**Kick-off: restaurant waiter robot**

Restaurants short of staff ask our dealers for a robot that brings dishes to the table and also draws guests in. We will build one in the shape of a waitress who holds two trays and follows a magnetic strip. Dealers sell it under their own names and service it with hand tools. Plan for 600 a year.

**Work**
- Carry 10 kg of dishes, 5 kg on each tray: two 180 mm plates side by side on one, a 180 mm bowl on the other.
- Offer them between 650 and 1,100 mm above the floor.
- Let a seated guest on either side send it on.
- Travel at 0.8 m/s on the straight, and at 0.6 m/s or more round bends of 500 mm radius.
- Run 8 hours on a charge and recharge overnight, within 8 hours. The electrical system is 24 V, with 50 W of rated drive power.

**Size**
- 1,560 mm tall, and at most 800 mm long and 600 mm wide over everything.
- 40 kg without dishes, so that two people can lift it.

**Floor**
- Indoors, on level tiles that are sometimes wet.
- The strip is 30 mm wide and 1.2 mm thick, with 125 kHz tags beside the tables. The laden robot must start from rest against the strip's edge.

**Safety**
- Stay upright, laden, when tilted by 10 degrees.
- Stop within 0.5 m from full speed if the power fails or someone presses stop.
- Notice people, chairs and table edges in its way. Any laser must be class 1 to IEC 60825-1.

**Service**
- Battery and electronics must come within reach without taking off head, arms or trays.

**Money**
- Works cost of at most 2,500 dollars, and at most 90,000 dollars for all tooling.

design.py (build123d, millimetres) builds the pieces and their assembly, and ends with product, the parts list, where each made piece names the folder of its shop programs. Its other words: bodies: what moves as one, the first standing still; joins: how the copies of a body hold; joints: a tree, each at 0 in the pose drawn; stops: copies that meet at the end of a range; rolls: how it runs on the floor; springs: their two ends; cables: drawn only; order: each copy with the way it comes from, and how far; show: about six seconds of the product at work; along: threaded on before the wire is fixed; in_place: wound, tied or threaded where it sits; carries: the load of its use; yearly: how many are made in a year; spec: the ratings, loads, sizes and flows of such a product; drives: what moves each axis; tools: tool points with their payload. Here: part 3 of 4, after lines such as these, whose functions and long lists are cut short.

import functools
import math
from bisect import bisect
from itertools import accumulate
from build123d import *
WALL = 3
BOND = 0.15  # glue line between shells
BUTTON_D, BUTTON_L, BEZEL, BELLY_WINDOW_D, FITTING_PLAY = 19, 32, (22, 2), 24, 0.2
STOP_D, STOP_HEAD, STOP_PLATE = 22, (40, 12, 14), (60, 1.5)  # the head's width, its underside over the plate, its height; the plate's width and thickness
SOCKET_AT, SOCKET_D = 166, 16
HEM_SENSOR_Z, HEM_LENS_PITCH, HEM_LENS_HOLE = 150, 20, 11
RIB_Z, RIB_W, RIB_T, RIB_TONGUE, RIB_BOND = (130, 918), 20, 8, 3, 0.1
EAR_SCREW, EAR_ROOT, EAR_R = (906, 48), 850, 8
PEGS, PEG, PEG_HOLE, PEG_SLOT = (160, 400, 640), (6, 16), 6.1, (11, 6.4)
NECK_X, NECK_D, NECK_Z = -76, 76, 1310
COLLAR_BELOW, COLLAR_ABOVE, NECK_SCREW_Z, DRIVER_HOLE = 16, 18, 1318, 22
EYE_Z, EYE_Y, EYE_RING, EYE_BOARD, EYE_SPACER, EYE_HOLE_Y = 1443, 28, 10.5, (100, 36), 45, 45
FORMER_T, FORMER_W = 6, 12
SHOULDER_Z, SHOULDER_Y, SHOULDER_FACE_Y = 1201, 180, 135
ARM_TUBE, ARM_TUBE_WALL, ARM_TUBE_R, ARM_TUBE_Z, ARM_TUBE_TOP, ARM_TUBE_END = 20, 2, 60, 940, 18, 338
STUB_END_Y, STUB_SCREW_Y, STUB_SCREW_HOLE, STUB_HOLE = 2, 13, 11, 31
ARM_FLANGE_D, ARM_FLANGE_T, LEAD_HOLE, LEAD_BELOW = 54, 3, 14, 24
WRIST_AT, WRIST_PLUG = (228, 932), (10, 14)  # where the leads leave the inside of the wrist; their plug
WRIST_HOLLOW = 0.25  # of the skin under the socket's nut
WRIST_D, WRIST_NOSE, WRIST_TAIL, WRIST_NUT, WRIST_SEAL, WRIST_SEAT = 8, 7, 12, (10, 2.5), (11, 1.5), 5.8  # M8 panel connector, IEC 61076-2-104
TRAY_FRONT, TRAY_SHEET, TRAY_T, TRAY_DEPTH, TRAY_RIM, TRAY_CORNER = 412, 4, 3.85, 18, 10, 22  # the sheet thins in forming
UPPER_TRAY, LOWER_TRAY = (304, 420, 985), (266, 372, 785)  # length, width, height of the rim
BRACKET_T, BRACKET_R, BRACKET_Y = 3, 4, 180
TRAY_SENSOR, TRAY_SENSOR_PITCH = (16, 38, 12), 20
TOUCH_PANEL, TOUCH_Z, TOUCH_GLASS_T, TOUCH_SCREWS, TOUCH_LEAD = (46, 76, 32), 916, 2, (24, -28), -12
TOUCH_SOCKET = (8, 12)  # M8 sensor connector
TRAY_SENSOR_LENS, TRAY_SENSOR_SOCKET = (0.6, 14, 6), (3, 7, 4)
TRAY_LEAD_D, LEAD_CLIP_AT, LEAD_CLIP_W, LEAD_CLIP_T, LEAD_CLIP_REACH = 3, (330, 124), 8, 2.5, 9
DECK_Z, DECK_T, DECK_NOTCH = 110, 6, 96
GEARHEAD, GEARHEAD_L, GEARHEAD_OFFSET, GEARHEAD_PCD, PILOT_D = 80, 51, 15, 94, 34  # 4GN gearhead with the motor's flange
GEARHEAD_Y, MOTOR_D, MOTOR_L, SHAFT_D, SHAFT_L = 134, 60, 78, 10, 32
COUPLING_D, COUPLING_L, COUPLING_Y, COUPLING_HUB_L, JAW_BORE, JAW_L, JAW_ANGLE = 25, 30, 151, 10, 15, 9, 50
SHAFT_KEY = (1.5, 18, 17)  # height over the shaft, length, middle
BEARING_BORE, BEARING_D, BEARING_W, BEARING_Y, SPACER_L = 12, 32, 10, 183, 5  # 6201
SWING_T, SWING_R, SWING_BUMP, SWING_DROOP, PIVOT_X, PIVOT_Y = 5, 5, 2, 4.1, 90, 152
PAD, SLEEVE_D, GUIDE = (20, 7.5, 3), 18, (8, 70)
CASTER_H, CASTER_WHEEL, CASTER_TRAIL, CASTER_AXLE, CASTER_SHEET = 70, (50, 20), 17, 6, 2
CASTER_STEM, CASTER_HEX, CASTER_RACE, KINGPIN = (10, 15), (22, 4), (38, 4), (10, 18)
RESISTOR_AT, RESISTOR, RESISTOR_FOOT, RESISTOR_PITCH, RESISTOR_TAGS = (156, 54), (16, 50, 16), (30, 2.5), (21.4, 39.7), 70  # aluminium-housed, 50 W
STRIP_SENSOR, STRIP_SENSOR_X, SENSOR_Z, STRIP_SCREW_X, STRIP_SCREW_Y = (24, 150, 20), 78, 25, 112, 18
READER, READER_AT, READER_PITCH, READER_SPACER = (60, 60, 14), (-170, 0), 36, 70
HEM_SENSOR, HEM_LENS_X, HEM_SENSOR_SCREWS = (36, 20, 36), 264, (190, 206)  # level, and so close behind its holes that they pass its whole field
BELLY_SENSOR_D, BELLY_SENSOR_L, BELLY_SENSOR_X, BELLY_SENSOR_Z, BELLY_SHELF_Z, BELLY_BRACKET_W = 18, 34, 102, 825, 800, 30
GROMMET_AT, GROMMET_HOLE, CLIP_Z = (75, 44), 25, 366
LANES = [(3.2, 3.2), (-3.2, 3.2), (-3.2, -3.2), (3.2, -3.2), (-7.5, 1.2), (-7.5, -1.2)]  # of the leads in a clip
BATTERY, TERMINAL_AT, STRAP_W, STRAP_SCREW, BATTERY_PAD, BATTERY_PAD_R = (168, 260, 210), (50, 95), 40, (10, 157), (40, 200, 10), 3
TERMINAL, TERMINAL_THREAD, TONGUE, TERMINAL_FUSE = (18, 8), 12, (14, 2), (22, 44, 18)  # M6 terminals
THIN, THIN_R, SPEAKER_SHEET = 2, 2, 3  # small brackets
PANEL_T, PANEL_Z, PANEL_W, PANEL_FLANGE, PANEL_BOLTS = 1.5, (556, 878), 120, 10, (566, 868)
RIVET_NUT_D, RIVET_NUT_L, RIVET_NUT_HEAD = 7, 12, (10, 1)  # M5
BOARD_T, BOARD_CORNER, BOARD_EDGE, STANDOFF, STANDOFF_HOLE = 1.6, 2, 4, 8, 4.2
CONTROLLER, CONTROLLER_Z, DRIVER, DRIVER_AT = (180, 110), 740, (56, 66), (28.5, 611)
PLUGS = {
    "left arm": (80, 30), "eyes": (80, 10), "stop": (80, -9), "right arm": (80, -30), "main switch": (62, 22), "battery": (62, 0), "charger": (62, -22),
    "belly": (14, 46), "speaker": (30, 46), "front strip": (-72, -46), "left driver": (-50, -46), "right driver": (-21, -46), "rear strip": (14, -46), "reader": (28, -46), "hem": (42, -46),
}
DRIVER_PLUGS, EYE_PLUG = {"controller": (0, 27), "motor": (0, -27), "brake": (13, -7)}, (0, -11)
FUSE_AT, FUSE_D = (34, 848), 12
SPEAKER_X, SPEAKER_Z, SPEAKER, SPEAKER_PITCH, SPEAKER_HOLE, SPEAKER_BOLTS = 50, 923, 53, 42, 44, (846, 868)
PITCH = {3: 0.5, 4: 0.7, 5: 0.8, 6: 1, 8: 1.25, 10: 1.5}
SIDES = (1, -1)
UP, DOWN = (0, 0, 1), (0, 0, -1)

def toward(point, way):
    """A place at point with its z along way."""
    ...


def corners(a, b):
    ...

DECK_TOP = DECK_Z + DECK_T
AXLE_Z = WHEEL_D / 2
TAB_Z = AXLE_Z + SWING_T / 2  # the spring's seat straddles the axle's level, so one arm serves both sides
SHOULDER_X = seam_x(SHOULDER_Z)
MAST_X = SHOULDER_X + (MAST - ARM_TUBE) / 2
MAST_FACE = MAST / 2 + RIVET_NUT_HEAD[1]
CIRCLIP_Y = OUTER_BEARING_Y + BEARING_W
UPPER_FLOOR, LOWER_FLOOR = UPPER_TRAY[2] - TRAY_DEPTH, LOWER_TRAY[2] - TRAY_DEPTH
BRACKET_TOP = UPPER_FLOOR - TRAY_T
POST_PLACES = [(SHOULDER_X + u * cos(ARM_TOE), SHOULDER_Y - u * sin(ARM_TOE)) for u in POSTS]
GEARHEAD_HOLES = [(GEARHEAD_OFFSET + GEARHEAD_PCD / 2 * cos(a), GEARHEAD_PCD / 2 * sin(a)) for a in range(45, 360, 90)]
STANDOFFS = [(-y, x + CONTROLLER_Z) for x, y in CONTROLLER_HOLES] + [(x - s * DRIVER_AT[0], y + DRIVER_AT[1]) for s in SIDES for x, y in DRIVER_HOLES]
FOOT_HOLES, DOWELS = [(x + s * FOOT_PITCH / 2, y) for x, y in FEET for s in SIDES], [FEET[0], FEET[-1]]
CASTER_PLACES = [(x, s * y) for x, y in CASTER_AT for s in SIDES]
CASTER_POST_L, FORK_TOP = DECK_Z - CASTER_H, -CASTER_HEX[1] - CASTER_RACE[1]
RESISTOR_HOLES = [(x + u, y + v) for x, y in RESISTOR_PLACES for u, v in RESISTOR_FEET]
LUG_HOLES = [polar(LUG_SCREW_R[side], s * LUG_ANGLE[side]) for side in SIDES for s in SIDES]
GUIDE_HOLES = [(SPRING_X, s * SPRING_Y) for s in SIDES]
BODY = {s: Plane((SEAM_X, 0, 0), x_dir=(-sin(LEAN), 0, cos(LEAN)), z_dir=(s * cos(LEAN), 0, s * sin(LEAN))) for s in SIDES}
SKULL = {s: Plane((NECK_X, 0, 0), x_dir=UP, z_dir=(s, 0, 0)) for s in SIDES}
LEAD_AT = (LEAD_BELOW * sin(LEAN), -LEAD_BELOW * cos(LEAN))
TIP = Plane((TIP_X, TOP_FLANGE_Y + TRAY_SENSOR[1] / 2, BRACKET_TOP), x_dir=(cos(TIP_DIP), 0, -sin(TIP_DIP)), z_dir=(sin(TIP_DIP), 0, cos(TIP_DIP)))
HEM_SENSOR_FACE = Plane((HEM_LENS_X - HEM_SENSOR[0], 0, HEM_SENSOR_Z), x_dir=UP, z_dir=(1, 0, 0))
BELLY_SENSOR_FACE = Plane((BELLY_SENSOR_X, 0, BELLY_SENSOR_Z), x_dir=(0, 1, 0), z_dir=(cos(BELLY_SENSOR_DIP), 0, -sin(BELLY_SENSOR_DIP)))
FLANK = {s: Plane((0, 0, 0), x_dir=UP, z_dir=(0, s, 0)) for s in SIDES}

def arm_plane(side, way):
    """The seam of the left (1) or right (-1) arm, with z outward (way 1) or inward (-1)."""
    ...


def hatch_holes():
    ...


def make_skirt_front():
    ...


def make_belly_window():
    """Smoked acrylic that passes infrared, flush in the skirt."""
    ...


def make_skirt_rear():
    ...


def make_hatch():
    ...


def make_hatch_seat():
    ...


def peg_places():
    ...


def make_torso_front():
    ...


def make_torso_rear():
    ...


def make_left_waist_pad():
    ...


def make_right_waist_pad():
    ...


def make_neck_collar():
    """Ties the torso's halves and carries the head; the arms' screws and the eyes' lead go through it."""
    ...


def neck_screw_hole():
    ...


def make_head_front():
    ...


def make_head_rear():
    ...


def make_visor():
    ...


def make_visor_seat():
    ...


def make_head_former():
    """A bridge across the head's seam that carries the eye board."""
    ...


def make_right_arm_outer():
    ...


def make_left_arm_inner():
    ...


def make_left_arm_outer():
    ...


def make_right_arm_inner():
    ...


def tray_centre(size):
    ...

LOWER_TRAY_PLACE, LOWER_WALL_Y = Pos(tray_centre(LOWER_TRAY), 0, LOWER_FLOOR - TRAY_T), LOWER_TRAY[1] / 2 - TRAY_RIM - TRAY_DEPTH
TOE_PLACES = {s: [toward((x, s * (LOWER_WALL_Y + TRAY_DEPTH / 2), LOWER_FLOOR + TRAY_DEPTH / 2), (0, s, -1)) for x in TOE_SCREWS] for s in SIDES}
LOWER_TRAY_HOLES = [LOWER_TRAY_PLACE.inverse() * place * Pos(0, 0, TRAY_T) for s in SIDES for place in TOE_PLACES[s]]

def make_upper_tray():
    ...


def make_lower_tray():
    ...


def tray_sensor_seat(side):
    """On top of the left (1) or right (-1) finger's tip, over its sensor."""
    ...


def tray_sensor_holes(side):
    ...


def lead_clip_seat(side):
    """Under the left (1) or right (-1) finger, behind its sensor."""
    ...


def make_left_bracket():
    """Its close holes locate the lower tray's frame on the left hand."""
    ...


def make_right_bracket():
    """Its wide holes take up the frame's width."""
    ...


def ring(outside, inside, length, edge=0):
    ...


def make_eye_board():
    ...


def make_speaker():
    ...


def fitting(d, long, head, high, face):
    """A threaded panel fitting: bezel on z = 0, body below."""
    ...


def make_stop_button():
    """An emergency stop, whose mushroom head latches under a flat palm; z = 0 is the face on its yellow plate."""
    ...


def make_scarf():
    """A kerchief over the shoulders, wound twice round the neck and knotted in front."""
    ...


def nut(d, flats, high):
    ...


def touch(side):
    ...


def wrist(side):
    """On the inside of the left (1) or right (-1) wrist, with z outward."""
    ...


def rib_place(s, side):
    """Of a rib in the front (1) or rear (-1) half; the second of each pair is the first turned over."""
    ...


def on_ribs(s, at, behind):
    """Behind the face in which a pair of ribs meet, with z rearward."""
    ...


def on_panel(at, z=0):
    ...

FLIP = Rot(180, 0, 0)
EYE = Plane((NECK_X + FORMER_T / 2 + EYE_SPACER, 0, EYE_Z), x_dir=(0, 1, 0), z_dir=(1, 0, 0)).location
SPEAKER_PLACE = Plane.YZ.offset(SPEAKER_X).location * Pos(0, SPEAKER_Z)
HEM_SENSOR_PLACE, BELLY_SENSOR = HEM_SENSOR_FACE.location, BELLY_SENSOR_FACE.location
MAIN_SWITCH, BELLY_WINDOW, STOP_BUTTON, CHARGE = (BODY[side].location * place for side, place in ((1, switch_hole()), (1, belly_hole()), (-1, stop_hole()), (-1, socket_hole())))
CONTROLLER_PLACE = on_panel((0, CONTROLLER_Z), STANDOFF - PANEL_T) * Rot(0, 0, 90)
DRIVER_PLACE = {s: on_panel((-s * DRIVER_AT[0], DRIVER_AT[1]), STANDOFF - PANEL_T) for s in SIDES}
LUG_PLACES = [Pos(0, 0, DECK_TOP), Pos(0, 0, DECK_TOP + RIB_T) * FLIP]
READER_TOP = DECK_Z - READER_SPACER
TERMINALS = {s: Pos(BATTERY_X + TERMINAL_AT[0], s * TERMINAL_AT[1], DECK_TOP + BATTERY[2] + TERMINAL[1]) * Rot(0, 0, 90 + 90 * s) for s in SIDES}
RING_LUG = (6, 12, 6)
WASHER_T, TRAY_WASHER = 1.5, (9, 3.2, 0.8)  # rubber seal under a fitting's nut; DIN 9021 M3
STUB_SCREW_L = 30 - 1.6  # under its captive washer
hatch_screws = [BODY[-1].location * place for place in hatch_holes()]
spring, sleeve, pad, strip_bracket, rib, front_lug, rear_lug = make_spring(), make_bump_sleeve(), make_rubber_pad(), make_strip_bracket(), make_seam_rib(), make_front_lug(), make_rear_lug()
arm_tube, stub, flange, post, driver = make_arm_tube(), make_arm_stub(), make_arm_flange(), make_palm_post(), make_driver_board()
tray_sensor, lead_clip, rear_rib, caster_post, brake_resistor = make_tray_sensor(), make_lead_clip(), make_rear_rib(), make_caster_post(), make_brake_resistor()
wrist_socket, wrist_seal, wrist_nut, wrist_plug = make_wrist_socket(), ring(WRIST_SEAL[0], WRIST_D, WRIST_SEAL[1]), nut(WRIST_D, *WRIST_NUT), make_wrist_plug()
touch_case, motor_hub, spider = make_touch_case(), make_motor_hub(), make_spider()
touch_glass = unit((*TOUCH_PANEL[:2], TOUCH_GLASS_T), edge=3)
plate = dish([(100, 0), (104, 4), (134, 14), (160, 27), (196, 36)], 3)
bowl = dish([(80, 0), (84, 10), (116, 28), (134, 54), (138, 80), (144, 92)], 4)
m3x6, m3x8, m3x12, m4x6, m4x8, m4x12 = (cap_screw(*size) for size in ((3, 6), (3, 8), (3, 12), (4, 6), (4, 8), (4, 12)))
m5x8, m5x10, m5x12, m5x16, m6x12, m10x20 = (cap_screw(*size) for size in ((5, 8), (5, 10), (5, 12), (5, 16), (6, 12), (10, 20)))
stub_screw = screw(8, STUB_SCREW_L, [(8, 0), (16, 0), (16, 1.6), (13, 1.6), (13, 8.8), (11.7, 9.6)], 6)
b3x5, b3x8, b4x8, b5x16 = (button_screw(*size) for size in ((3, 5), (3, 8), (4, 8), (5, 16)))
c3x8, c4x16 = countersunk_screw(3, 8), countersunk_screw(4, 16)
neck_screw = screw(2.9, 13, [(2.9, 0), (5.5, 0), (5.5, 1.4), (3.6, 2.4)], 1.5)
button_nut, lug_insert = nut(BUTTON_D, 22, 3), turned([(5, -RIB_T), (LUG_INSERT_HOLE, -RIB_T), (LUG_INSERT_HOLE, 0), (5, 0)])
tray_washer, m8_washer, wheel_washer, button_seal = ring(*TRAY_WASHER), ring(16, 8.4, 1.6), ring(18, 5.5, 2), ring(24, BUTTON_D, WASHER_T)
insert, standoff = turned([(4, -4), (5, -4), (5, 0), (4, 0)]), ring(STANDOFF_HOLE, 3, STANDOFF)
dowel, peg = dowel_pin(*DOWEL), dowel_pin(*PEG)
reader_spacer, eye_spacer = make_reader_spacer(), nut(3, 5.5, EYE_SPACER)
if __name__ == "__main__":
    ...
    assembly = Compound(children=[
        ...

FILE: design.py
        *[toward((MAST_X + MAST_FACE + SPEAKER_SHEET + THIN, 0, z), (1, 0, 0)) * m5x16 for z in SPEAKER_BOLTS],  # Speaker bracket screw
        SPEAKER_PLACE * make_speaker(),  # Speaker-1
        *[SPEAKER_PLACE * Pos(*at, 3) * m3x6 for at in corners(SPEAKER_PITCH, SPEAKER_PITCH)],  # Speaker screw
        BODY[1].location * make_skirt_front(),  # Skirt front-1
        BODY[-1].location * make_skirt_rear(),  # Skirt rear-1
        *[rib_place(s, 1) * rib for s in SIDES],  # Seam rib
        *[rib_place(s, -1) * rear_rib for s in SIDES],  # Rear rib
        *[on_ribs(s, at, -RIB_T) * peg for s in SIDES for at in peg_places()],  # Seam peg
        *[on_ribs(s, EAR_SCREW, -RIB_T) * FLIP * lug_insert for s in SIDES],  # Seam insert
        *[on_ribs(s, EAR_SCREW, RIB_T) * b5x16 for s in SIDES],  # Seam screw
        *[place * front_lug for place in LUG_PLACES],  # Front lug
        *[place * rear_lug for place in LUG_PLACES],  # Rear lug
        *[Pos(*at, DECK_TOP) * FLIP * lug_insert for at in LUG_HOLES],  # Lug insert
        *[Pos(*at, DECK_Z) * FLIP * m5x12 for at in LUG_HOLES],  # Lug screw
        CHARGE * Pos(0, 0, 0.05) * fitting(SOCKET_D, 16, 19, 3, 14),  # Charge socket-1
        CHARGE * Pos(0, 0, -WALL - 0.1) * FLIP * nut(SOCKET_D, 19, 3),  # Socket nut-1
        BODY[-1].location * make_hatch_seat(),  # Hatch seat-1
        BODY[-1].location * make_hatch(),  # Hatch-1
        *[place * Pos(0, 0, -WALL - BOND) * insert for place in hatch_screws],  # Hatch insert
        *[place * b4x8 for place in hatch_screws],  # Hatch screw
        BODY[1].location * make_torso_front(),  # Torso front-1
        BODY[-1].location * make_torso_rear(),  # Torso rear-1
        MAIN_SWITCH * fitting(BUTTON_D, BUTTON_L, *BEZEL, 15),  # Main switch-1
        STOP_BUTTON * Pos(0, 0, 0.03) * ring(STOP_PLATE[0], STOP_D + 2 * FITTING_PLAY, STOP_PLATE[1]),  # Stop plate-1
        STOP_BUTTON * Pos(0, 0, 0.03 + STOP_PLATE[1]) * make_stop_button(),  # Stop button-1
        MAIN_SWITCH * Pos(0, 0, -WALL) * FLIP * button_seal,  # Button seal-1
        MAIN_SWITCH * Pos(0, 0, -WALL - WASHER_T) * FLIP * button_nut,  # Button nut-1
        STOP_BUTTON * Pos(0, 0, -WALL) * FLIP * ring(27, STOP_D, WASHER_T),  # Stop seal-1
        STOP_BUTTON * Pos(0, 0, -WALL - WASHER_T) * FLIP * nut(STOP_D, 27, 3),  # Stop nut-1
        FLANK[1].location * make_left_waist_pad(),  # Left waist pad-1
        FLANK[-1].location * make_right_waist_pad(),  # Right waist pad-1
        BELLY_WINDOW * Pos(0, 0, -WALL) * make_belly_window(),  # Belly window-1
        BELLY_SENSOR * fitting(BELLY_SENSOR_D, BELLY_SENSOR_L, 24, 3, 17),  # Belly sensor-1
        BELLY_SENSOR * Pos(0, 0, -THIN) * FLIP * nut(BELLY_SENSOR_D, 24, 4),  # Sensor nut-1
        Pos(NECK_X, 0, NECK_Z - COLLAR_BELOW) * make_neck_collar(),  # Neck collar-1
        SKULL[1].location * make_head_front(),  # Head front-1
        SKULL[-1].location * make_head_rear(),  # Head rear-1
        SKULL[1].location * Pos(0, 0, -FORMER_T / 2) * make_head_former(),  # Head former-1
        SKULL[1].location * make_visor_seat(),  # Visor seat-1
        SKULL[1].location * make_visor(),  # Visor-1
        EYE * make_eye_board(),  # Eye board-1
        *[EYE * Pos(s * EYE_HOLE_Y, 0, -EYE_SPACER) * eye_spacer for s in SIDES],  # Eye spacer
        *[EYE * Pos(s * EYE_HOLE_Y, 0, -EYE_SPACER - FORMER_T) * FLIP * m3x12 for s in SIDES],  # Eye spacer screw
        *[EYE * Pos(s * EYE_HOLE_Y, 0, BOARD_T) * m3x8 for s in SIDES],  # Eye board screw
        *[SKULL[s].location * neck_screw_hole() * Pos(0, 0, 0.12) * neck_screw for s in SIDES],  # Neck screw
        Location() * make_scarf(),  # Scarf-1
        *[Plane((SHOULDER_X, s * STUB_END_Y, SHOULDER_Z), x_dir=(0, s, 0), z_dir=(0, 0, s)).location * stub for s in SIDES],  # Arm stub
        *[Pos(SHOULDER_X, s * STUB_SCREW_Y, SHOULDER_Z + ARM_TUBE / 2) * stub_screw for s in SIDES],  # Stub screw
        *[Pos(SHOULDER_X, s * (SHOULDER_FACE_Y + WALL + ARM_FLANGE_T / 2 + 0.05), SHOULDER_Z) * Rot(90, 0, 0) * Pos(0, 0, -ARM_FLANGE_T / 2) * flange for s in SIDES],  # Arm flange
        *[arm_plane(s, -s).location * Pos(0, SHOULDER_Z) * arm_tube for s in SIDES],  # Arm tube
        *[Pos(x, s * y, ARM_TUBE_Z + ARM_TUBE / 2) * post for s in SIDES for x, y in POST_PLACES],  # Palm post
        arm_plane(1, -1).location * make_left_arm_inner(),  # Left arm inner-1
        arm_plane(1, 1).location * make_left_arm_outer(),  # Left arm outer-1
        arm_plane(-1, -1).location * make_right_arm_inner(),  # Right arm inner-1
        arm_plane(-1, 1).location * make_right_arm_outer(),  # Right arm outer-1
        *[wrist(s) * wrist_socket for s in SIDES],  # Wrist socket
        *[wrist(s) * Pos(0, 0, -WRIST_SEAT) * wrist_seal for s in SIDES],  # Wrist washer
        *[wrist(s) * Pos(0, 0, WRIST_HOLLOW) * wrist_nut for s in SIDES],  # Wrist nut
        *[wrist(s) * Pos(0, 0, WRIST_NOSE) * wrist_plug for s in SIDES],  # Wrist plug
        Location() * make_left_bracket(),  # Left tray bracket-1
        Location() * make_right_bracket(),  # Right tray bracket-1
        Pos(tray_centre(UPPER_TRAY), 0, BRACKET_TOP) * make_upper_tray(),  # Upper tray-1
        *[Pos(x, s * y, UPPER_FLOOR) * c4x16 for s in SIDES for x, y in POST_PLACES],  # Upper tray screw
        LOWER_TRAY_PLACE * make_lower_tray(),  # Lower tray-1
        *[LOWER_TRAY_PLACE * place * tray_washer for place in LOWER_TRAY_HOLES],  # Lower tray washer
        *[LOWER_TRAY_PLACE * place * Pos(0, 0, TRAY_WASHER[2]) * b3x8 for place in LOWER_TRAY_HOLES],  # Lower tray screw
        *[touch(s) * touch_case for s in SIDES],  # Touch panel
        *[touch(s) * Pos(0, 0, TOUCH_PANEL[2] - TOUCH_GLASS_T) * touch_glass for s in SIDES],  # Touch panel glass
        *[touch(s) * Pos(0, y, -BRACKET_T) * FLIP * b4x8 for s in SIDES for y in TOUCH_SCREWS],  # Touch panel screw
        *[tray_sensor_seat(s) * Pos(0, 0, -BRACKET_T) * FLIP * tray_sensor for s in SIDES],  # Tray sensor
        *[place * c3x8 for s in SIDES for place in tray_sensor_holes(s)],  # Tray sensor screw
        *[lead_clip_seat(s) * lead_clip for s in SIDES],  # Lead clip
        *[lead_clip_seat(s) * Pos(0, 0, LEAD_CLIP_T) * b3x5 for s in SIDES],  # Lead clip screw
        *[Pos(*at, UPPER_FLOOR) * plate for at in ((202, -84), (234, 114))],  # Plate
        Pos(322, 0, LOWER_FLOOR) * bowl,  # Bowl-1
    ])


# ---------------------------------------------------------------- The product
def made(name, material, finish, **more):
    return {name: {"folder": name.lower().replace(" ", "_"), "material": material, "finish": finish, **more}}


def bought(name, what, finish, material, grams, **more):
    return {name: {"bought": what, "finish": finish, "material": material, "grams": grams, **more}}


def thread(d, start, end, male=False, pitch=None):
    return {"male": male, "d": d, "pitch": pitch or PITCH[d], "from": [*start], "to": [*end]}


def tapped(d, holes, z0, z1):
    return [thread(d, (x, y, z0), (x, y, z1)) for x, y in holes]


def fitting_thread(d, long):
    return [thread(d, (0, 0, 0), (0, 0, -long), True, 1)]


def all_of(name, count, first=1):
    return [f"{name}-{k}" for k in range(first, first + count)]


def of(k, name, count=1):
    """The copies of a piece in the k-th of several like units."""
    return all_of(name, count, k * count + 1)


def put(copies, way=UP, travel=40, **more):
    return {"put": [copies] if isinstance(copies, str) else copies, "from": [*way], "travel": travel, **more}


def first(copies):
    return {"put": [copies] if isinstance(copies, str) else copies}


def way_of(place):
    return [*Plane(place).z_dir]


def through_the_hem(copy, place):
    """Brought up inside the shell, and onto a fitting from behind."""
    inward = Plane(place).z_dir * -50
    return {"put": [copy], "path": [[*inward], [math.copysign(50, inward.X), 0, 0], [0, 0, -NECK_Z]]}


def lug_steps(k):
    """The front (0) or rear (1) half's lugs and their inserts."""
    pair = list(zip(LUGS, LUG_HOLES))[2 * k : 2 * k + 2]
    return [*({"put": [lug], "path": [[-x / 10, -y / 10, 0], [0, 0, -DECK_TOP]]} for lug, (x, y) in pair), put(of(k, "Lug insert", 2), DOWN, 12)]


def lead(d, *points, finish="black rubber"):
    """A cable through points of the body, or (body, point)."""
    spots = [p if isinstance(p[0], str) else ("body", p) for p in map(tuple, points)]
    at = [Vector(*p) for _, p in spots]
    ways = [(b - a).normalized() for a, b in zip(at, at[1:])]
    return {"d": d, "finish": finish, "through": [[name, [*p], [*(a + b).normalized()]] for (name, _), p, a, b in zip(spots, at, [ways[0], *ways], [*ways, ways[-1]])]}


def socket(at, board=CONTROLLER_PLACE, out=22):
    """On a board's socket, and straight out of it."""
    return [(board * Pos(*at, z)).position for z in (BOARD_T + 2, out)]


def round_the_panel(plug, lane):
    """From the controller's left row of sockets round the panel's edge."""
    y, z = PANEL_W / 2 + 8 + 3.6 * lane, CONTROLLER_Z + PLUGS[plug][0]
    return [*socket(PLUGS[plug], out=18), (-102, y - 8, z + 8), (-76, y + 2, z + 20)]


def up_the_mast(plug, s, lane):
    """From the controller's top row of sockets over the panel to the waist, left (1) or right (-1) of the mast."""
    beside = s * (26 - 3.2 * lane)
    return [*socket(PLUGS[plug], out=14), (-97, beside, 840), (-87, beside, 868), (-79 + 2 * lane, s * 23, 898), (-64 + 5 * lane, s * 23, 955)]


def down_the_panel(plug, lane):
    """From the controller's right row of sockets to below the drivers."""
    return [*socket(PLUGS[plug]), (-118, -58 + 4.5 * lane, CONTROLLER_Z + PLUGS[plug][0] - 25), (-118, -56 + 4.5 * lane, PANEL_Z[0])]


def through_arm(s):
    """From the mast through shoulder and arm to the wrist's socket."""
    arm, x = arm_plane(s, -1), SHOULDER_X + LEAD_AT[0]
    inside = [(14, 1150, 19), (42, 1082, 18), (72, 990, 18), (104, 948, 18), (150, 939, 17), (195, 938, 17)]
    shoulder = [(x, s * y, SHOULDER_Z + LEAD_AT[1]) for y in (110, SHOULDER_FACE_Y + 9)]
    return [*((-64, s * 23, z) for z in (1010, 1060, 1110)), (x, s * 55, 1165), *shoulder, *(arm.origin + arm.x_dir * u + arm.z_dir * w + Vector(0, 0, z) for u, z, w in inside), behind(wrist(s), WRIST_TAIL)[1]]


def from_wrist(s, lane):
    """Out of the wrist's plug, the front (1) or rear (-1) of its two leads."""
    return [(wrist(s) * Pos(0, 0, WRIST_NOSE + WRIST_PLUG[1] - WRIST_D / 2 + z)).position + Vector(lane * TRAY_LEAD_D / 2, 0, 0) for z in (0, 6)]


def to_tray_sensor(s):
    """Outward through the clip, and into the sensor's back."""
    eye = [(lead_clip_seat(s) * Pos(LEAD_CLIP_REACH, s * y, (TRAY_LEAD_D + LEAD_CLIP_T) / 2)).position for y in (LEAD_CLIP_W, 0, -LEAD_CLIP_W / 2)]
    return [*eye, *((tray_sensor_seat(s) * Pos(-TRAY_SENSOR[0] / 2 + x, 0, -BRACKET_T - TRAY_SENSOR[2] / 2)).position for x in (-7, TRAY_SENSOR_SOCKET[0]))]


def down_the_frame(s, lane):
    """From under the board panel through the left (1) or right (-1) clip and grommet."""
    x, y = GROMMET_AT[0] + LANES[lane][0], s * (GROMMET_AT[1] + LANES[lane][1])
    return [(-98, s * (48 - 5 * lane), 505), (x - 40, s * (54 - 5 * lane), 450), (x, y, CLIP_Z + 20), (x, y, CLIP_Z - 20), (x, y, DECK_TOP + 14), (x, y, DECK_Z - 2)]


def to_resistor(s, pole):
    """From one contact of a driver's brake socket to the outer (1) or inner (-1) tag of its resistor."""
    (u, v), x, y = DRIVER_PLUGS["brake"], RESISTOR_AT[0], s * (RESISTOR_AT[1] + pole * (RESISTOR_TAGS / 2 - 2))
    down = [(-108, s * (28 + 2 * pole) - u, 570), *down_the_frame(s, 4 + (pole < 0))[:4], (76, s * (60 + 2 * pole), 260)]
    return [*socket((u - 2 * s * pole, v), DRIVER_PLACE[s]), *down, *((x, y, DECK_TOP + RESISTOR[2] / 2 + z) for z in (36, 0))]


def over_the_motor(y):
    """Rearward under the deck."""
    return [(x, y, DECK_Z - 12) for x in (GROMMET_AT[0] - 18, -STRIP_SENSOR_X + 20)]


def behind(place, depth):
    return [(place * Pos(0, 0, -depth - z)).position for z in (16, 0)]


def terminal(s, size):
    """Out of what is screwed onto the battery's minus (1) or plus (-1)."""
    return [(TERMINALS[s] * Pos(0, TONGUE[0] + size[1] + y, z)).position for y, z in ((0, size[2] / 6), (12, size[2] / 6 + 6))]


def poles(plug, s):
    """Into one contact of a two-pole socket on the controller."""
    return socket((PLUGS[plug][0], PLUGS[plug][1] + 2.5 * s), out=24)[::-1]


def drive_steps(k, s):
    out, inward, one = (0, s, 0), (0, -s, 0), lambda name: f"{name}-{k + 1}"
    outer, inner, spacers, bushes = (of(k, name, 2) for name in ("Bearing outer ring", "Bearing inner ring", "Inner spacer", "Pivot bush"))
    return [
        {"group": f"swing {k}", "steps": [first(one("Swing arm")), put(one("Pivot tube"), out, 80), put(bushes[0], out), put(bushes[1], inward)]},
        {"group": f"motor {k}", "steps": [first([one("Gearmotor"), one("Gearmotor shaft")]), put(one("Motor hub"), out), put(one("Hub set screw"), ASTERN)]},
        {"group": f"axle {k}", "steps": [first(one("Axle")), put(one("Coupling"), inward), put(one("Set screw"), AHEAD), put(one("Coupling spider"), inward)]},
        {"group": f"spindle {k}", "steps": [
            first(one("Bearing housing")), put([outer[0], inner[0]], out), put(one("Outer spacer"), out), put(spacers[0], out), put([outer[1], inner[1]], out), put(one("Circlip"), out), put(f"@axle {k}", inward, 100)]},
        {"group": f"wheel {k}", "steps": [first(one("Wheel hub")), put(one("Tyre"), out)]},
        {"group": f"drive {k}", "steps": [
            first(f"@swing {k}"), put(f"@motor {k}", inward, 50), put(of(k, "Gearmotor screw", 4), out), put(f"@spindle {k}", out), put(of(k, "Housing screw", 4), out),
            put(spacers[1], out), put(one("Wheel key"), AHEAD, 10), put(f"@wheel {k}", out, 60), put(one("Wheel washer"), out), put(one("Wheel screw"), out)]},
        {"group": f"guide {k}", "steps": [first(one("Guide bolt")), put(one("Guide washer"), UP, 80), put(one("Rubber pad"), UP, 80)]},
        {"group": f"strip {k}", "steps": [first(one("Strip sensor bracket")), put(one("Strip sensor"), (s, 0, 0)), put(of(k, "Strip sensor screw", 2), (-s, 0, 0))]},
    ]


def arm_steps(k, s, side):
    one, out, inward = lambda name: f"{name}-{k + 1}", (0, s, 0), way_of(wrist(s) * FLIP)
    return [
        {"group": f"{side} socket", "steps": [first(one("Wrist socket")), put(one("Wrist washer"), way_of(wrist(s)), 15)]},
        {"group": f"{side} wrist", "steps": [
            first(f"{side} arm inner-1"), {"put": [f"@{side} socket"], "path": [[13 * v for v in inward], [*arm_plane(s, 1).z_dir * 50]]}, put(one("Wrist nut"), way_of(wrist(s)), 15)]},
        # The socket's lead is laid in, tied to the tube and led out at the shoulder before the outer half closes the arm.
        {"group": f"{side} arm", "steps": [
            first(one("Arm tube")), put(one("Arm stub"), (0, -s, 0)), put(of(k, "Palm post", 2)), put(one("Arm flange"), (0, -s, 0), 160),
            put(f"@{side} wrist", (0, -s, 0), 200), put(f"{side} arm outer-1", arm_plane(s, 1).z_dir, 60)]},
        {"group": f"{side} bracket", "steps": [
            first(f"{side} tray bracket-1"), put([one("Touch panel"), one("Touch panel glass")], out), put(of(k, "Touch panel screw", 2), (0, -s, 0), 15), put(one("Tray sensor"), -TIP.z_dir),
            put(of(k, "Tray sensor screw", 2), TIP.z_dir), put(one("Lead clip"), DOWN), put(one("Lead clip screw"), DOWN)]},
    ]


AHEAD, ASTERN, FORE, AFT = (1, 0, 0), (-1, 0, 0), BODY[1].z_dir, BODY[-1].z_dir
ROBOT_SIDES = list(enumerate(("left", "right")))
CASTERS = list(enumerate(("front left", "front right", "rear left", "rear right")))
FITTINGS = [(MAIN_SWITCH, "Main switch-1", "Button seal-1", "Button nut-1"), (STOP_BUTTON, "Stop button-1", "Stop seal-1", "Stop nut-1")]
LUGS = all_of("Front lug", 2) + all_of("Rear lug", 2)
HATCH_WAYS = [way_of(BODY[-1].location * place) for place in hatch_holes()]
WHITE, BLACK, STEEL = "white paint", "black paint", "mild steel S235"
GEARMOTOR = "DC gear motor 24 V 25 W, 20:1, 150 rpm, 1.5 N m, with Hall encoder"
CASTER = "swivel castor 50 mm, ball-bearing wheel, stem M10 x 15, 50 kg"
COUPLING = "jaw coupling 25 x 30, 5 N m"
TOUCH_UNIT = "touch switch panel 24 V 0.5 W, NPN output, M8 connector"

STANDARD = {
    "Yoke screw": "ISO4762 M5x10", "E-clip": "DIN6799 8", "Gearmotor screw": "ISO4762 M5x16", "Housing screw": "ISO4762 M4x12", "Bearing outer ring": "BEARING 6201", "Bearing inner ring": "BEARING 6201",
    "Set screw": "ISO4026 M4x8", "Hub set screw": "ISO4026 M4x6", "Wheel screw": "ISO4762 M5x16", "Guide washer": "ISO7089 M8", "Caster bolt": "ISO4762 M10x20",
    "Strip bracket screw": "ISO4762 M4x6", "Strip sensor screw": "ISO4762 M4x8", "Reader screw": "ISO4762 M4x25", "Hem sensor screw": "ISO4762 M4x8", "Sensor bracket screw": "ISO4762 M4x6",
    "Terminal screw": "ISO4762 M6x12", "Battery stop screw": "ISO4762 M4x8", "Strap screw": "ISO4762 M5x8", "Dowel": "ISO2338 8x16", "Foot screw": "ISO4762 M6x12", "Standoff": "STANDOFF M3x8", "Board screw": "ISO4762 M3x6",
    "Panel screw": "ISO4762 M5x12", "Speaker bracket screw": "ISO4762 M5x16", "Speaker screw": "ISO4762 M3x6", "Lug insert": "INSERT M5x8", "Lug screw": "ISO4762 M5x12", "Hatch insert": "INSERT M4x4", "Hatch screw": "ISO7380 M4x8",
    "Eye spacer screw": "ISO4762 M3x12", "Eye board screw": "ISO4762 M3x8", "Neck screw": "TAPPING 2.9x13", "Upper tray screw": "ISO10642 M4x16",
    "Lower tray screw": "ISO7380 M3x8", "Touch panel screw": "ISO7380 M4x8", "Tray sensor screw": "ISO10642 M3x8", "Lead clip screw": "ISO7380 M3x5",
    "Resistor screw": "ISO4762 M3x8", "Seam peg": "ISO2338 6x16", "Seam insert": "INSERT M5x8", "Seam screw": "ISO7380 M5x16",
}

product = {
    "name": "Restaurant waiter robot",
    "yearly": 600,
    "pieces": {
        **made("Skirt front", "ABS", "#1240b4 paint"),
        **{k: v for name in ("Skirt rear", "Hatch", "Torso front", "Torso rear", "Head front", "Head rear", "Left arm inner", "Left arm outer", "Right arm inner", "Right arm outer") for k, v in made(name, "ABS", WHITE).items()},
        **{k: v for name in ("Hatch seat", "Seam rib", "Rear rib", "Front lug", "Rear lug", "Neck collar", "Head former", "Visor seat", "Upper tray", "Lower tray") for k, v in made(name, "ABS", "white plastic").items()},
        **{k: v for name in ("Left waist pad", "Right waist pad") for k, v in made(name, "ABS", "#1240b4 plastic").items()},
        **{k: v for name in ("Visor", "Belly window") for k, v in made(name, "acrylic", "#0c0c14 plastic").items()},
        **{k: v for name in ("Left tray bracket", "Right tray bracket") for k, v in made(name, STEEL, WHITE).items()},
        **{k: v for name in ("Deck", "Foot", "Hoop", "Spine", "Mast", "Shoulder block", "Swing arm", "Pivot tube", "Arm tube", "Arm stub", "Arm flange", "Palm post") for k, v in made(name, STEEL, BLACK).items()},
        **{k: v for name in ("Yoke", "Hem sensor bracket", "Battery strap", "Battery stop", "Speaker bracket", "Belly sensor bracket") for k, v in made(name, STEEL, "zinc steel").items()},
        **made("Board panel", "galvanised steel DX51D", "zinc steel"),
        **made("Strip sensor bracket", "aluminium 5052-H32", "aluminium"),
        **made("Bearing housing", "aluminium 6061-T6", "aluminium"),
        **made("Wheel hub", "aluminium 6061-T6", "aluminium"),
        **made("Axle", "steel C45", "blackened steel"),
        **made("Pivot pin", "steel C45", "blackened steel"),
        **made("Inner spacer", "free-cutting steel 11SMnPb30", "blackened steel"),
        **made("Outer spacer", "free-cutting steel 11SMnPb30", "blackened steel"),
        **made("Caster post", "free-cutting steel 11SMnPb30", "zinc steel"),
        **made("Spring", "spring steel", "steel"),
        **{k: v for name in ("Tyre", "Bump sleeve", "Rubber pad") for k, v in made(name, "rubber NR", "black rubber").items()},
        **made("Battery pad", "foam", "black foam"),
        **{k: v for name in ("Controller board", "Driver board", "Eye board") for k, v in made(name, "FR4", "green plastic").items()},
        **{name: {"bought": what} for name, what in STANDARD.items()},
        **bought("Gearmotor", GEARMOTOR, "dark grey paint", "aluminium", 1650, threads=tapped(5, GEARHEAD_HOLES, 0, -14)),
        **bought("Gearmotor shaft", GEARMOTOR, "steel", "steel", 40),
        **bought("Coupling", f"hub of a {COUPLING}, bore 10", "aluminium", "aluminium", 14, threads=[thread(4, *((d / 2, 0, COUPLING_HUB_L / 2) for d in (COUPLING_D, SHAFT_D)))]),
        **bought("Motor hub", f"hub of a {COUPLING}, bore 10, keyway 4", "aluminium", "aluminium", 14, threads=[thread(4, *((d / 2, 0, COUPLING_HUB_L / 2) for d in (COUPLING_D, SHAFT_D + 2 * SHAFT_KEY[0])))]),
        **bought("Coupling spider", f"spider of a {COUPLING}, 92 Shore A", "orange plastic", "TPU", 3),
        **bought("Stub screw", "socket cap screw M8 x 30 with captive washer, ISO 10644", "blackened steel", "steel", 19, threads=[thread(8, (0, 0, 0), (0, 0, -STUB_SCREW_L), True)]),
        **bought("Guide bolt", "shoulder screw ISO 7379 8 x 70, M6", "blackened steel", "steel", 35, threads=[thread(6, (0, 0, -GUIDE[1]), (0, 0, -GUIDE[1] - 11), True)]),
        **bought("Wheel key", "parallel key DIN 6885 A 4 x 4 x 12", "steel", "steel", 1.4),
        **bought("Lower tray washer", "washer DIN 9021 M3", "stainless steel", "stainless steel 304", 0.35),
        **bought("Wheel washer", "washer DIN 440 M5", "zinc steel", "steel", 3.6),
        **bought("Circlip", "circlip DIN 472 32 x 1.2", "blackened steel", "spring steel", 2.2, flexible=True),
        **bought("Pivot bush", "flanged sintered bronze bush 10 x 14 x 16", "bronze", "sintered bronze", 10),
        **bought("Caster plate", CASTER, "zinc steel", "steel", 60, threads=[thread(CASTER_STEM[0], (0, 0, 0), (0, 0, CASTER_STEM[1]), True)]),
        **bought("Caster fork", CASTER, "zinc steel", "steel", 75),
        **bought("Caster wheel", CASTER, "grey plastic", "TPU", 50),
        **bought("Brake resistor", "aluminium-housed wirewound resistor 10 ohm, size HS50", "gold", "aluminium", 32),
        **bought("Wrist socket", "M8 panel connector, 5 poles, 30 V 3 A, rear mounting, with lead", "nickel", "brass", 6, threads=[thread(WRIST_D, (0, 0, WRIST_NOSE), (0, 0, -WALL), True, 1)]),
        **bought("Wrist washer", "rubber washer 8 x 11 x 1.5", "black rubber", "rubber", 0.1),
        **bought("Wrist nut", "panel nut M8 x 1", "blackened steel", "steel", 0.7, threads=[thread(WRIST_D, (0, 0, 0), (0, 0, WRIST_NUT[1]), pitch=1)]),
        **bought("Wrist plug", "moulded M8 plug of a Y-lead, 5 poles, 30 V 3 A", "black plastic", "PA6", 2, threads=[thread(WRIST_D, (0, 0, -WRIST_D / 2), (0, 0, 0), pitch=1)]),
        **bought("Lead clip", "nylon P-clip for a 3 mm cable", "white plastic", "PA6", 0.3),
        **bought("Rivet nut", "blind rivet nut M5, flat head", "zinc steel", "steel", 2, threads=tapped(5, [(0, 0)], RIVET_NUT_HEAD[1], -RIVET_NUT_L)),
        **bought("Cable clip", "self-adhesive cable clamp 20 mm", "white plastic", "PA6", 1.5),
        **bought("Grommet", "rubber grommet 25 x 6", "black rubber", "rubber", 2),
        **bought("Battery", "LiFePO4 battery 25.6 V 40 Ah with protection board and thermistor", "#23407a plastic", "ABS", 9200,
                 threads=tapped(6, [(TERMINAL_AT[0], s * TERMINAL_AT[1]) for s in SIDES], BATTERY[2] + TERMINAL[1], BATTERY[2] + TERMINAL[1] - TERMINAL_THREAD)),
        **bought("Terminal fuse", "covered fuse holder for an M6 battery terminal, with 20 A 58 V fuse", "red plastic", "PA6", 35),
        **bought("Ring lug", "insulated ring lug M6, 2.5 mm2", "tin", "copper", 2),
        **bought("Strip sensor", "magnetic guide sensor 24 V 1 W, output 0.5 to 4.5 V, low without a strip", "black plastic", "aluminium", 160, threads=tapped(4, [(s * STRIP_SCREW_Y, 0) for s in SIDES], 0, 8)),
        **bought("Tag reader", "RFID reader 125 kHz 5 V 0.4 W", "black plastic", "ABS", 60),
        **bought("Reader spacer", "hexagon spacer M4 x 70, male and female, nylon", "white plastic", "PA6", 4,
                 threads=[*tapped(4, [(0, 0)], 0, READER[2]), thread(4, (0, 0, READER_SPACER), (0, 0, READER_SPACER + DECK_T), True)]),
        **bought("Eye spacer", "hexagon spacer M3 x 45, nylon", "white plastic", "PA6", 1.2, threads=tapped(3, [(0, 0)], 0, EYE_SPACER)),
        **bought("Hem sensor", "multi-zone time-of-flight obstacle sensor 24 V 1 W, laser class 1, field 90 degrees wide and 60 high, to 1.5 m, taught background, NPN output closed while clear", "black plastic", "aluminium", 45, threads=tapped(4, [(s * HEM_LENS_PITCH / 2, 0) for s in SIDES], 0, 8)),
        **bought("Belly sensor", "multi-zone time-of-flight presence sensor M18, 24 V 0.5 W, laser class 1, 60 degree field, taught background, output 0.5 to 4.5 V", "black plastic", "ABS", 30, threads=fitting_thread(BELLY_SENSOR_D, 30)),
        **bought("Tray sensor", "multi-zone time-of-flight distance sensor 5 V 0.3 W, laser class 1, field 60 x 60 degrees, to 1.5 m, output 0.5 to 4.5 V, JST GH socket", "black plastic", "aluminium", 14, threads=tapped(3, [(0, s * TRAY_SENSOR_PITCH / 2) for s in SIDES], 0, 7)),
        **bought("Main switch", "latching power switch 19 mm, 36 V 10 A, with 5 V ring light", "stainless steel", "stainless steel 304", 25, threads=fitting_thread(19, 20)),
        **bought("Stop button", "latching emergency stop 22 mm to IEC 60947-5-5, short body, 40 mm mushroom head, direct-opening contacts, 24 V 3 A", "red plastic", "PA6", 45, threads=fitting_thread(STOP_D, 20)),
        **bought("Stop plate", "yellow emergency stop plate 60 mm, for a 22 mm button", "#f5c400 plastic", "ABS", 4),
        **bought("Stop nut", "panel nut M22 x 1", "nickel", "brass", 6, threads=[thread(STOP_D, (0, 0, 0), (0, 0, 3), pitch=1)]),
        **bought("Stop seal", "rubber washer 22 x 27 x 1.5", "black rubber", "rubber", 0.3),
        **bought("Button nut", "panel nut M19 x 1", "nickel", "brass", 3, threads=[thread(BUTTON_D, (0, 0, 0), (0, 0, 3), pitch=1)]),
        **bought("Button seal", "rubber washer 19 x 24 x 1.5", "black rubber", "rubber", 0.3),
        **bought("Sensor nut", "sensor nut M18 x 1", "nickel", "brass", 8, threads=[thread(BELLY_SENSOR_D, (0, 0, 0), (0, 0, 4), pitch=1)]),
        **bought("Fuse holder", "panel fuse holder 5 x 20 with 10 A time-lag fuse", "black plastic", "bakelite", 8, threads=fitting_thread(FUSE_D, 12)),
        **bought("Fuse holder nut", "panel nut M12 x 1", "black plastic", "PA6", 1, threads=[thread(FUSE_D, (0, 0, 0), (0, 0, 3), pitch=1)]),
        **bought("Charge socket", "GX16 socket with recessed female contacts, 3 poles, 29 V 10 A", "nickel", "zinc", 12, threads=fitting_thread(SOCKET_D, 10)),
        **bought("Socket nut", "panel nut M16 x 1", "nickel", "brass", 3, threads=[thread(SOCKET_D, (0, 0, 0), (0, 0, 3), pitch=1)]),
        **bought("Speaker", "loudspeaker 53 mm, 8 ohm 2 W", "black plastic", "steel", 70),
        **bought("Touch panel", TOUCH_UNIT, "aluminium", "aluminium", 90, threads=tapped(4, [(0, y) for y in TOUCH_SCREWS], 0, 8)),
        **bought("Touch panel glass", TOUCH_UNIT, "#0a0a18 plastic", "acrylic", 8),
        **bought("Scarf", "silk neckerchief 500 x 500", "#1b86a8 fabric", "fabric", 20),
        **bought("Plate", "china plate 196 mm", "white ceramic", "ceramic", 330, prop=True),
        **bought("Bowl", "stoneware bowl 144 mm", "#3a2c28 ceramic", "ceramic", 450, prop=True),
    },
    "bodies": {
        "body": [],
        **{f"{side} swing": [
            *(copy for name in ("Swing arm", "Pivot tube", "Gearmotor", "Bearing housing", "Outer spacer", "Circlip") for copy in of(k, name)),
            *of(k, "Pivot bush", 2), *of(k, "Bearing outer ring", 2), *of(k, "Gearmotor screw", 4), *of(k, "Housing screw", 4)] for k, side in ROBOT_SIDES},
        **{f"{side} wheel": [
            *(copy for name in ("Gearmotor shaft", "Motor hub", "Hub set screw", "Coupling spider", "Coupling", "Set screw", "Axle", "Wheel key", "Wheel hub", "Tyre", "Wheel washer", "Wheel screw") for copy in of(k, name)),
            *of(k, "Bearing inner ring", 2), *of(k, "Inner spacer", 2)] for k, side in ROBOT_SIDES},
        **{f"{end} fork": of(k, "Caster fork") for k, end in CASTERS},
        **{f"{end} caster": of(k, "Caster wheel") for k, end in CASTERS},
    },
    "joins": [
        # The screws of drive units, deck, frame and shoulders are set with medium threadlocker, which is not listed
        # The scarf is held by its own knot, and so has no join
        # MIG welds, before the coat
        *([f"Foot-{k + 1}", f"Hoop-{k // 2 + 1}", "weld"] for k in range(4)),
        *([hoop, "Spine-1", "weld"] for hoop in all_of("Hoop", 2)), ["Mast-1", "Spine-1", "weld"], ["Shoulder block-1", "Mast-1", "weld"],
        *([f"{a}-{k}", f"{b}-{k}", "weld"] for k in (1, 2) for a, b in (("Pivot tube", "Swing arm"), ("Arm stub", "Arm tube"), ("Arm flange", "Arm stub"))),
        *([f"Palm post-{k + 1}", f"Arm tube-{k // 2 + 1}", "weld"] for k in range(4)),
        *([f"Pivot bush-{k + 1}", f"Pivot tube-{k // 2 + 1}", "press"] for k in range(4)),  # sold 0.03 over size, drawn at size
        *([f"Bearing outer ring-{k + 1}", f"Bearing housing-{k // 2 + 1}", "press"] for k in range(4)),
        *([f"Bearing inner ring-{k + 1}", f"Axle-{k // 2 + 1}", "press"] for k in range(4)),
        *([dowel, "Deck-1", "press"] for dowel in all_of("Dowel", 2)),
        *([standoff, "Board panel-1", "press"] for standoff in all_of("Standoff", len(STANDOFFS))),
        *([f"Rubber pad-{k}", f"Guide bolt-{k}", "press"] for k in (1, 2)),
        *([nut, "Mast-1", "crimp"] for nut in all_of("Rivet nut", 4)),  # drawn without the bulge that setting raises
        # The knurled inserts are melted in
        *([insert, "Hatch seat-1", "press"] for insert in all_of("Hatch insert", 2)), *([insert, lug, "press"] for insert, lug in zip(all_of("Lug insert", 4), LUGS)),
        *([f"Seam insert-{k}", f"Seam rib-{k}", "press"] for k in (1, 2)),
        *([f"{a}-{k}", f"{b}-{k}", how] for k in (1, 2) for a, b, how in (("Tyre", "Wheel hub", "overmould"), ("Circlip", "Bearing housing", "snap"), ("E-clip", "Pivot pin", "snap"))),
        *([sleeve, "Deck-1", "glue"] for sleeve in all_of("Bump sleeve", 2)), ["Battery pad-1", "Battery strap-1", "glue"], *([clip, "Hoop-1", "glue"] for clip in all_of("Cable clip", 2)),
        *([f"Touch panel glass-{k}", f"Touch panel-{k}", "glue"] for k in (1, 2)),  # as sold
        ["Visor-1", "Visor seat-1", "glue"],  # double-sided tape, which peels off for the eye board
        # Methacrylate adhesive. Each half lists its own paint, but the bonded shells are filled and painted as one
        *([f"{a}-1", f"{b}-1", "glue"] for a, b in (
            ("Torso front", "Torso rear"), ("Neck collar", "Torso front"), ("Neck collar", "Torso rear"), ("Skirt front", "Torso front"), ("Hatch seat", "Skirt rear"),
            ("Head front", "Head rear"), ("Head former", "Head front"), ("Head former", "Head rear"), ("Visor seat", "Head front"), ("Left arm inner", "Left arm outer"), ("Right arm inner", "Right arm outer"),
            ("Left waist pad", "Torso front"), ("Right waist pad", "Torso front"), ("Belly window", "Skirt front"))),
        # The rear skirt is not bonded to the rest: it is the cover of battery, fuse and drivers, on two seam screws and two lug screws.
        *([rib, half, "glue"] for name, half in (("Seam rib", "Skirt front-1"), ("Rear rib", "Skirt rear-1")) for rib in all_of(name, 2)),
        *([peg, f"Seam rib-{k + 1}", "glue"] for k in range(2) for peg in of(k, "Seam peg", len(PEGS))),
        *([lug, f"Skirt {end}-1", "glue"] for lug, end in zip(LUGS, ("front", "front", "rear", "rear"))),
        ["Left arm inner-1", "Arm flange-1", "glue"], ["Right arm inner-1", "Arm flange-2", "glue"],
        *([plate, "Upper tray-1", "rests"] for plate in all_of("Plate", 2)), ["Bowl-1", "Lower tray-1", "rests"],
    ],
    "joints": [
        # A swing arm stands at ride height; it drops below 0 only over a hollow in the floor.
        *({"name": f"{side} swing", "type": "hinge", "on": "body", "moves": f"{side} swing", "at": [PIVOT_X, s * PIVOT_Y, AXLE_Z], "axis": [0, 1, 0], "range": [-SWING_DROOP, SWING_BUMP]} for (k, side), s in zip(ROBOT_SIDES, SIDES)),
        *({"name": f"{side} wheel", "type": "hinge", "on": f"{side} swing", "moves": f"{side} wheel", "at": [0, s * (BEARING_Y + CIRCLIP_Y) / 2, AXLE_Z], "axis": [0, 1, 0]} for (k, side), s in zip(ROBOT_SIDES, SIDES)),
        *({"name": f"{end} swivel", "type": "hinge", "on": "body", "moves": f"{end} fork", "at": [*CASTER_PLACES[k], CASTER_H + FORK_TOP], "axis": [0, 0, 1]} for k, end in CASTERS),
        *({"name": f"{end} caster", "type": "hinge", "on": f"{end} fork", "moves": f"{end} caster", "at": [CASTER_PLACES[k][0] - CASTER_TRAIL, CASTER_PLACES[k][1], CASTER_WHEEL[0] / 2], "axis": [0, 1, 0]} for k, end in CASTERS),
    ],
    "stops": [{"joint": f"{side} swing", "at": at, "between": [f"Swing arm-{k + 1}", f"{stop}-{k + 1}"]} for k, side in ROBOT_SIDES for at, stop in ((SWING_BUMP, "Bump sleeve"), (-SWING_DROOP, "Rubber pad"))],
    "springs": [{"copy": f"Spring-{k + 1}", "from": ["body", [*GUIDE_HOLES[k], DECK_Z]], "to": [f"{side} swing", [*GUIDE_HOLES[k], TAB_Z]]} for k, side in ROBOT_SIDES],
    "drives": [{"joint": f"{side} wheel", "by": [f"Gearmotor-{k + 1}", f"Gearmotor shaft-{k + 1}"], "rated": 1.5, "peak": 3, "speed": 900} for k, side in ROBOT_SIDES],
    "rolls": {"along": [1, 0, 0], "wheels": [*([f"{side} wheel", f"Tyre-{k + 1}"] for k, side in ROBOT_SIDES), *([f"{end} caster", f"Caster wheel-{k + 1}"] for k, end in CASTERS)]},
    "tools": [{"on": f"{name} tray-1", "at": [tray_centre(size), 0, size[2] - TRAY_DEPTH], "payload_kg": 5} for name, size in (("Upper", UPPER_TRAY), ("Lower", LOWER_TRAY))],
    "carries": [{"on": ["Upper tray-1"], "newtons": 50}, {"on": ["Lower tray-1"], "newtons": 50}],
    # Rail battery, 25.6 V: 20 A fuse on the plus terminal, 10 A fuse behind the hatch, XT30 plug (the isolator), controller. The charge socket (8 A) joins it there, ahead of the main switch.
    # Rail 24 V motors, 2 x 3 A peak: main switch, the controller's relay, a 2.6 A resettable fuse and a 9-core lead for each driver board, and a 6-core lead from it to the motor and its encoder.
    # Rail 24 V sensors, 0.5 A resettable fuse: strip sensors, hem and belly sensors, touch panels (0.2 A), and the stop button's loop, which feeds the coils of all three relays.
    # Rail 5 V, 3 A: the controller's converter, for microcontroller, voice module and speaker; behind a 1.1 A resettable fuse, encoders, tag reader, tray sensors, eye board and the main switch's light (0.7 A).
    # Rail 3.3 V, 0.1 A: the controller's regulator, for the radio. There are no fans.
    # Brakes: when the stop button is pressed, the power fails or the charger's plug earths its pilot contact, the relays drop. The controller's cuts the motors' rail, and each driver's own
    # takes its motor off the bridge and closes it through 10 ohms: at least 41 N at 0.8 m/s, which stops the laden robot in 0.42 m with all four castors down. The floor is level, so there is no holding brake.
    # The 10 ohms are 50 W resistors screwed to the deck on heat paste, each on two wires from its driver: pushing the dead robot at 0.8 m/s puts up to 13 W into each, at 1.4 m/s 41 W.
    # Obstacles: the hem sensor is taught the floor and covers the skirt's width from 0.25 m ahead; the tray sensors' fields meet 0.2 m ahead of the trays, clear of the dishes.
    # The belly sensor only tells whether the lower tray is laden. There is no bumper: a touch shows as lost speed on the encoders, and the controller drops the relays.
    # Each sensor's and panel's line has a bias resistor, a series resistor, clamps and a filter on the controller. A strip or obstacle sensor that loses its plug or its ground stops the robot.
    # It runs its loop of strip forward only, at 0.8 m/s at most, from which the brakes can stop it in time, and starts and stops at 0.8 m/s2; the two strip sensors give offset and heading.
    # Only like leads have like plugs: a Y-lead joins each wrist's socket to its touch panel and tray sensor. The other plugs, and the ties along frame and arm tubes, are not drawn
    "cables": [
        lead(4, *terminal(-1, TERMINAL_FUSE), (-58, -26, 380), (-40, -28, 480), (-22, -36, 790), *behind(on_panel((FUSE_AT[0], FUSE_AT[1] - 3)), 28), finish="red rubber"),
        lead(4, *behind(on_panel((FUSE_AT[0] + 2, FUSE_AT[1] + 2)), 28)[::-1], (-28, -58, 838), (-72, -72, 806), (-108, -46, 784), (-118, -12, 790), *poles("battery", 1), finish="red rubber"),
        lead(4, *terminal(1, RING_LUG), (-62, 52, 380), (-50, 66, 480), (-56, 80, 680), (-84, 76, 730), (-122, 34, 770), (-122, 4, 792), *poles("battery", -1)),
        lead(6, *socket(PLUGS["main switch"], out=24), (-108, 44, 810), (-76, 72, 820), (0, 56, 832), (40, 20, 840), *behind(MAIN_SWITCH, BUTTON_L)),
        lead(6, *socket(PLUGS["charger"], out=26), (-128, -24, 770), (-176, -16, 600), (-206, -8, 450), (-226, 0, 300), (-226, 0, 170), *behind(CHARGE, 16)),
        *(lead(6, *socket(PLUGS[f"{side} driver"]), (-128, 14 * s - 22, 672 - 8 * s), *socket(DRIVER_PLUGS["controller"], DRIVER_PLACE[s])[::-1], finish="grey rubber") for (k, side), s in zip(ROBOT_SIDES, SIDES)),
        *(lead(5, *socket(DRIVER_PLUGS["motor"], DRIVER_PLACE[s]), (-112, s * 28, 555), *down_the_frame(s, 3), (82, s * 41, 86), (76, s * 40, 66),
               *((f"{side} swing", (GEARHEAD_OFFSET + MOTOR_D / 2 + x, s * 40, AXLE_Z)) for x in (15, 0))) for (k, side), s in zip(ROBOT_SIDES, SIDES)),
        lead(4, *down_the_panel("front strip", 0), *down_the_frame(-1, 0), (84, -54, 86), *((92, -64, SENSOR_Z + STRIP_SENSOR[2] + z) for z in (18, 0))),
        lead(4, *down_the_panel("rear strip", 1), *down_the_frame(-1, 1), *over_the_motor(-49), (-84, -58, 84), *((-92, -64, SENSOR_Z + STRIP_SENSOR[2] + z) for z in (18, 0))),
        lead(4, *down_the_panel("reader", 2), *down_the_frame(-1, 2), *over_the_motor(-40), (-140, -36, 90), *((READER_AT[0], READER_AT[1] - 18, READER_TOP + z) for z in (20, 0))),
        lead(4, *down_the_panel("hem", 3), *down_the_frame(1, 0)[:4], (100, 40, 295), (200, 12, 225), *((HEM_SENSOR_PLACE * Pos(HEM_SENSOR[2] / 2 + x, 0, 14)).position for x in (22, 0))),
        *(lead(2, *to_resistor(s, pole), finish="white silicone") for s in SIDES for pole in SIDES),
        *(lead(4, *up_the_mast(f"{side} arm", s, 0), *through_arm(s)) for (k, side), s in zip(ROBOT_SIDES, SIDES)),
        *(lead(TRAY_LEAD_D, *from_wrist(s, -1), (168, s * 106, 900), (198, s * 124, 896), (230, s * 140, 902), *behind(touch(s) * Pos(0, TOUCH_LEAD), TOUCH_SOCKET[1])) for s in SIDES),
        *(lead(TRAY_LEAD_D, *from_wrist(s, 1), (182, s * 96, 910), (245, s * 92, 916), (312, s * 96, 942), (334, s * 104, 955), *to_tray_sensor(s)) for s in SIDES),
        lead(3, *up_the_mast("stop", -1, 2), (-54, -22, 1060), (-84, -20, 1150), *behind(STOP_BUTTON, BUTTON_L)),
        lead(3, *up_the_mast("eyes", 1, 2), (-52, 22, 1100), (-32, 18, 1190), *((SHOULDER_X, STUB_SCREW_Y, z) for z in (NECK_Z - 30, NECK_Z + 30)), (-58, 4, 1400), *behind(EYE * Pos(EYE_PLUG), 0)),
        lead(3, *round_the_panel("speaker", 0), (-40, 56, 852), (-4, 42, 874), (2, 28, 912), *behind(SPEAKER_PLACE * Pos(10, 0), 22)),
        lead(4, *round_the_panel("belly", 1), (0, 45, 812), *behind(BELLY_SENSOR, BELLY_SENSOR_L)),
    ],
    "order": [
        *(step for k, s in enumerate(SIDES) for step in drive_steps(k, s)),
        *(step for k, (s, side) in enumerate(zip(SIDES, ("Left", "Right"))) for step in arm_steps(k, s, side)),
        *({"group": f"hoop {k}", "steps": [first(f"Hoop-{k + 1}"), put(of(k, "Foot", 2), DOWN)]} for k in range(2)),
        {"group": "frame", "steps": [first("Spine-1"), put("@hoop 0", DOWN), put("@hoop 1", DOWN), put("Mast-1"), put("Shoulder block-1"), put(of(0, "Rivet nut", 2), AHEAD, 15), put(of(1, "Rivet nut", 2), ASTERN, 15),
            put(all_of("Cable clip", 2), ASTERN, 15)]},
        {"group": "hem sensor", "steps": [first("Hem sensor bracket-1"), put("Hem sensor-1", HEM_SENSOR_FACE.z_dir), put(all_of("Hem sensor screw", 2), -HEM_SENSOR_FACE.z_dir, 12)]},
        {"group": "belly sensor", "steps": [first("Belly sensor bracket-1"), put("Belly sensor-1", BELLY_SENSOR_FACE.z_dir, 60), {"put": ["Sensor nut-1"], "path": [[*BELLY_SENSOR_FACE.z_dir * (-BELLY_SENSOR_L - 5)], [0, 40, 0]]}]},
        {"group": "panel", "steps": [
            first("Board panel-1"), put(all_of("Standoff", len(STANDOFFS)), AHEAD, 12), put("Fuse holder-1", ASTERN), put("Fuse holder nut-1", AHEAD),
            put(["Controller board-1", *all_of("Driver board", 2)], ASTERN), put(all_of("Board screw", len(STANDOFFS)), ASTERN)]},
        {"group": "strap", "steps": [first("Battery strap-1"), put("Battery pad-1", DOWN)]},
        {"group": "speaker", "steps": [first("Speaker bracket-1"), put("Speaker-1", AHEAD), put(all_of("Speaker screw", 4), AHEAD)]},
        {"group": "skirt rear", "steps": [
            first("Skirt rear-1"), put("Hatch seat-1", FORE), *(put(f"Hatch insert-{k + 1}", [-v for v in way], 10) for k, way in enumerate(HATCH_WAYS)), put(all_of("Rear rib", 2), FORE),
            put("Charge socket-1", way_of(CHARGE)), put("Socket nut-1", way_of(CHARGE * FLIP)), *lug_steps(1)]},
        *({"group": f"rib {k}", "steps": [first(f"Seam rib-{k + 1}"), put(f"Seam insert-{k + 1}", FORE, 12), put(of(k, "Seam peg", len(PEGS)), AFT, 12)]} for k in range(2)),
        {"group": "shell", "steps": [
            first("Torso rear-1"), put("Neck collar-1", AHEAD, 60), put("Torso front-1", FORE, 80), put("Skirt front-1", FORE, 140), put("@rib 0", AFT), put("@rib 1", AFT),
            put("Left waist pad-1", (0, 1, 0)), put("Right waist pad-1", (0, -1, 0)), put("Belly window-1", way_of(BELLY_WINDOW), 15), put("Stop plate-1", way_of(STOP_BUTTON), 50),
            *(step for place, name, *inside in FITTINGS for step in (put(name, way_of(place), 50), *(through_the_hem(copy, place) for copy in inside))),
            *lug_steps(0)]},
        {"group": "eyes", "steps": [first("Head former-1"), put(all_of("Eye spacer screw", 2), ASTERN), put(all_of("Eye spacer", 2), AHEAD)]},
        {"group": "head", "steps": [first("Head front-1"), put("Visor seat-1", ASTERN, 100), put("@eyes", ASTERN, 70), put("Head rear-1", ASTERN)]},
        {"group": "tray frame", "steps": [
            first("Lower tray-1"), put("@Left bracket"), put("@Right bracket"), *(put(of(k, f"Lower tray {part}", 3), way_of(TOE_PLACES[s][0])) for part in ("washer", "screw") for k, s in enumerate(SIDES))]},
        first("Deck-1"), put(all_of("Dowel", 2)), put(all_of("Grommet", 2), UP, 14), put(all_of("Yoke", 2), DOWN), put(all_of("Yoke screw", 4), DOWN, 80),
        put(all_of("Bump sleeve", 2), DOWN), put(all_of("Spring", 2), DOWN, 50), put("@strip 0", DOWN, 100), put("@strip 1", DOWN, 100), put(all_of("Strip bracket screw", 4), DOWN, 100),
        put(all_of("Caster post", 4), DOWN), put(all_of("Caster bolt", 4)), *(put([f"Caster {part}-{k + 1}" for part in ("plate", "fork", "wheel")], DOWN, 90) for k, _ in CASTERS),
        put(all_of("Brake resistor", 2)), put(all_of("Resistor screw", len(RESISTOR_HOLES))),
        put(all_of("Reader spacer", 2), DOWN), put("Tag reader-1", DOWN), put(all_of("Reader screw", 2), DOWN), put("@hem sensor"), put(all_of("Sensor bracket screw", 2)),
        # A drive unit goes in and out from below, also with the skirt on.
        *(step for k, s in enumerate(SIDES) for step in (put(f"@drive {k}", DOWN, 120), {"put": [f"Pivot pin-{k + 1}"], "path": [[0, -s * 100, 0], [26, 0, 0], [0, 0, -80]]},
                                                         put(f"E-clip-{k + 1}", DOWN, 20), put(f"@guide {k}", DOWN, 90))),
        put("@frame"), put(all_of("Foot screw", len(FOOT_HOLES))), put("@speaker", AHEAD), put("@belly sensor", AHEAD, 160), put(all_of("Speaker bracket screw", 2), AHEAD, 20),
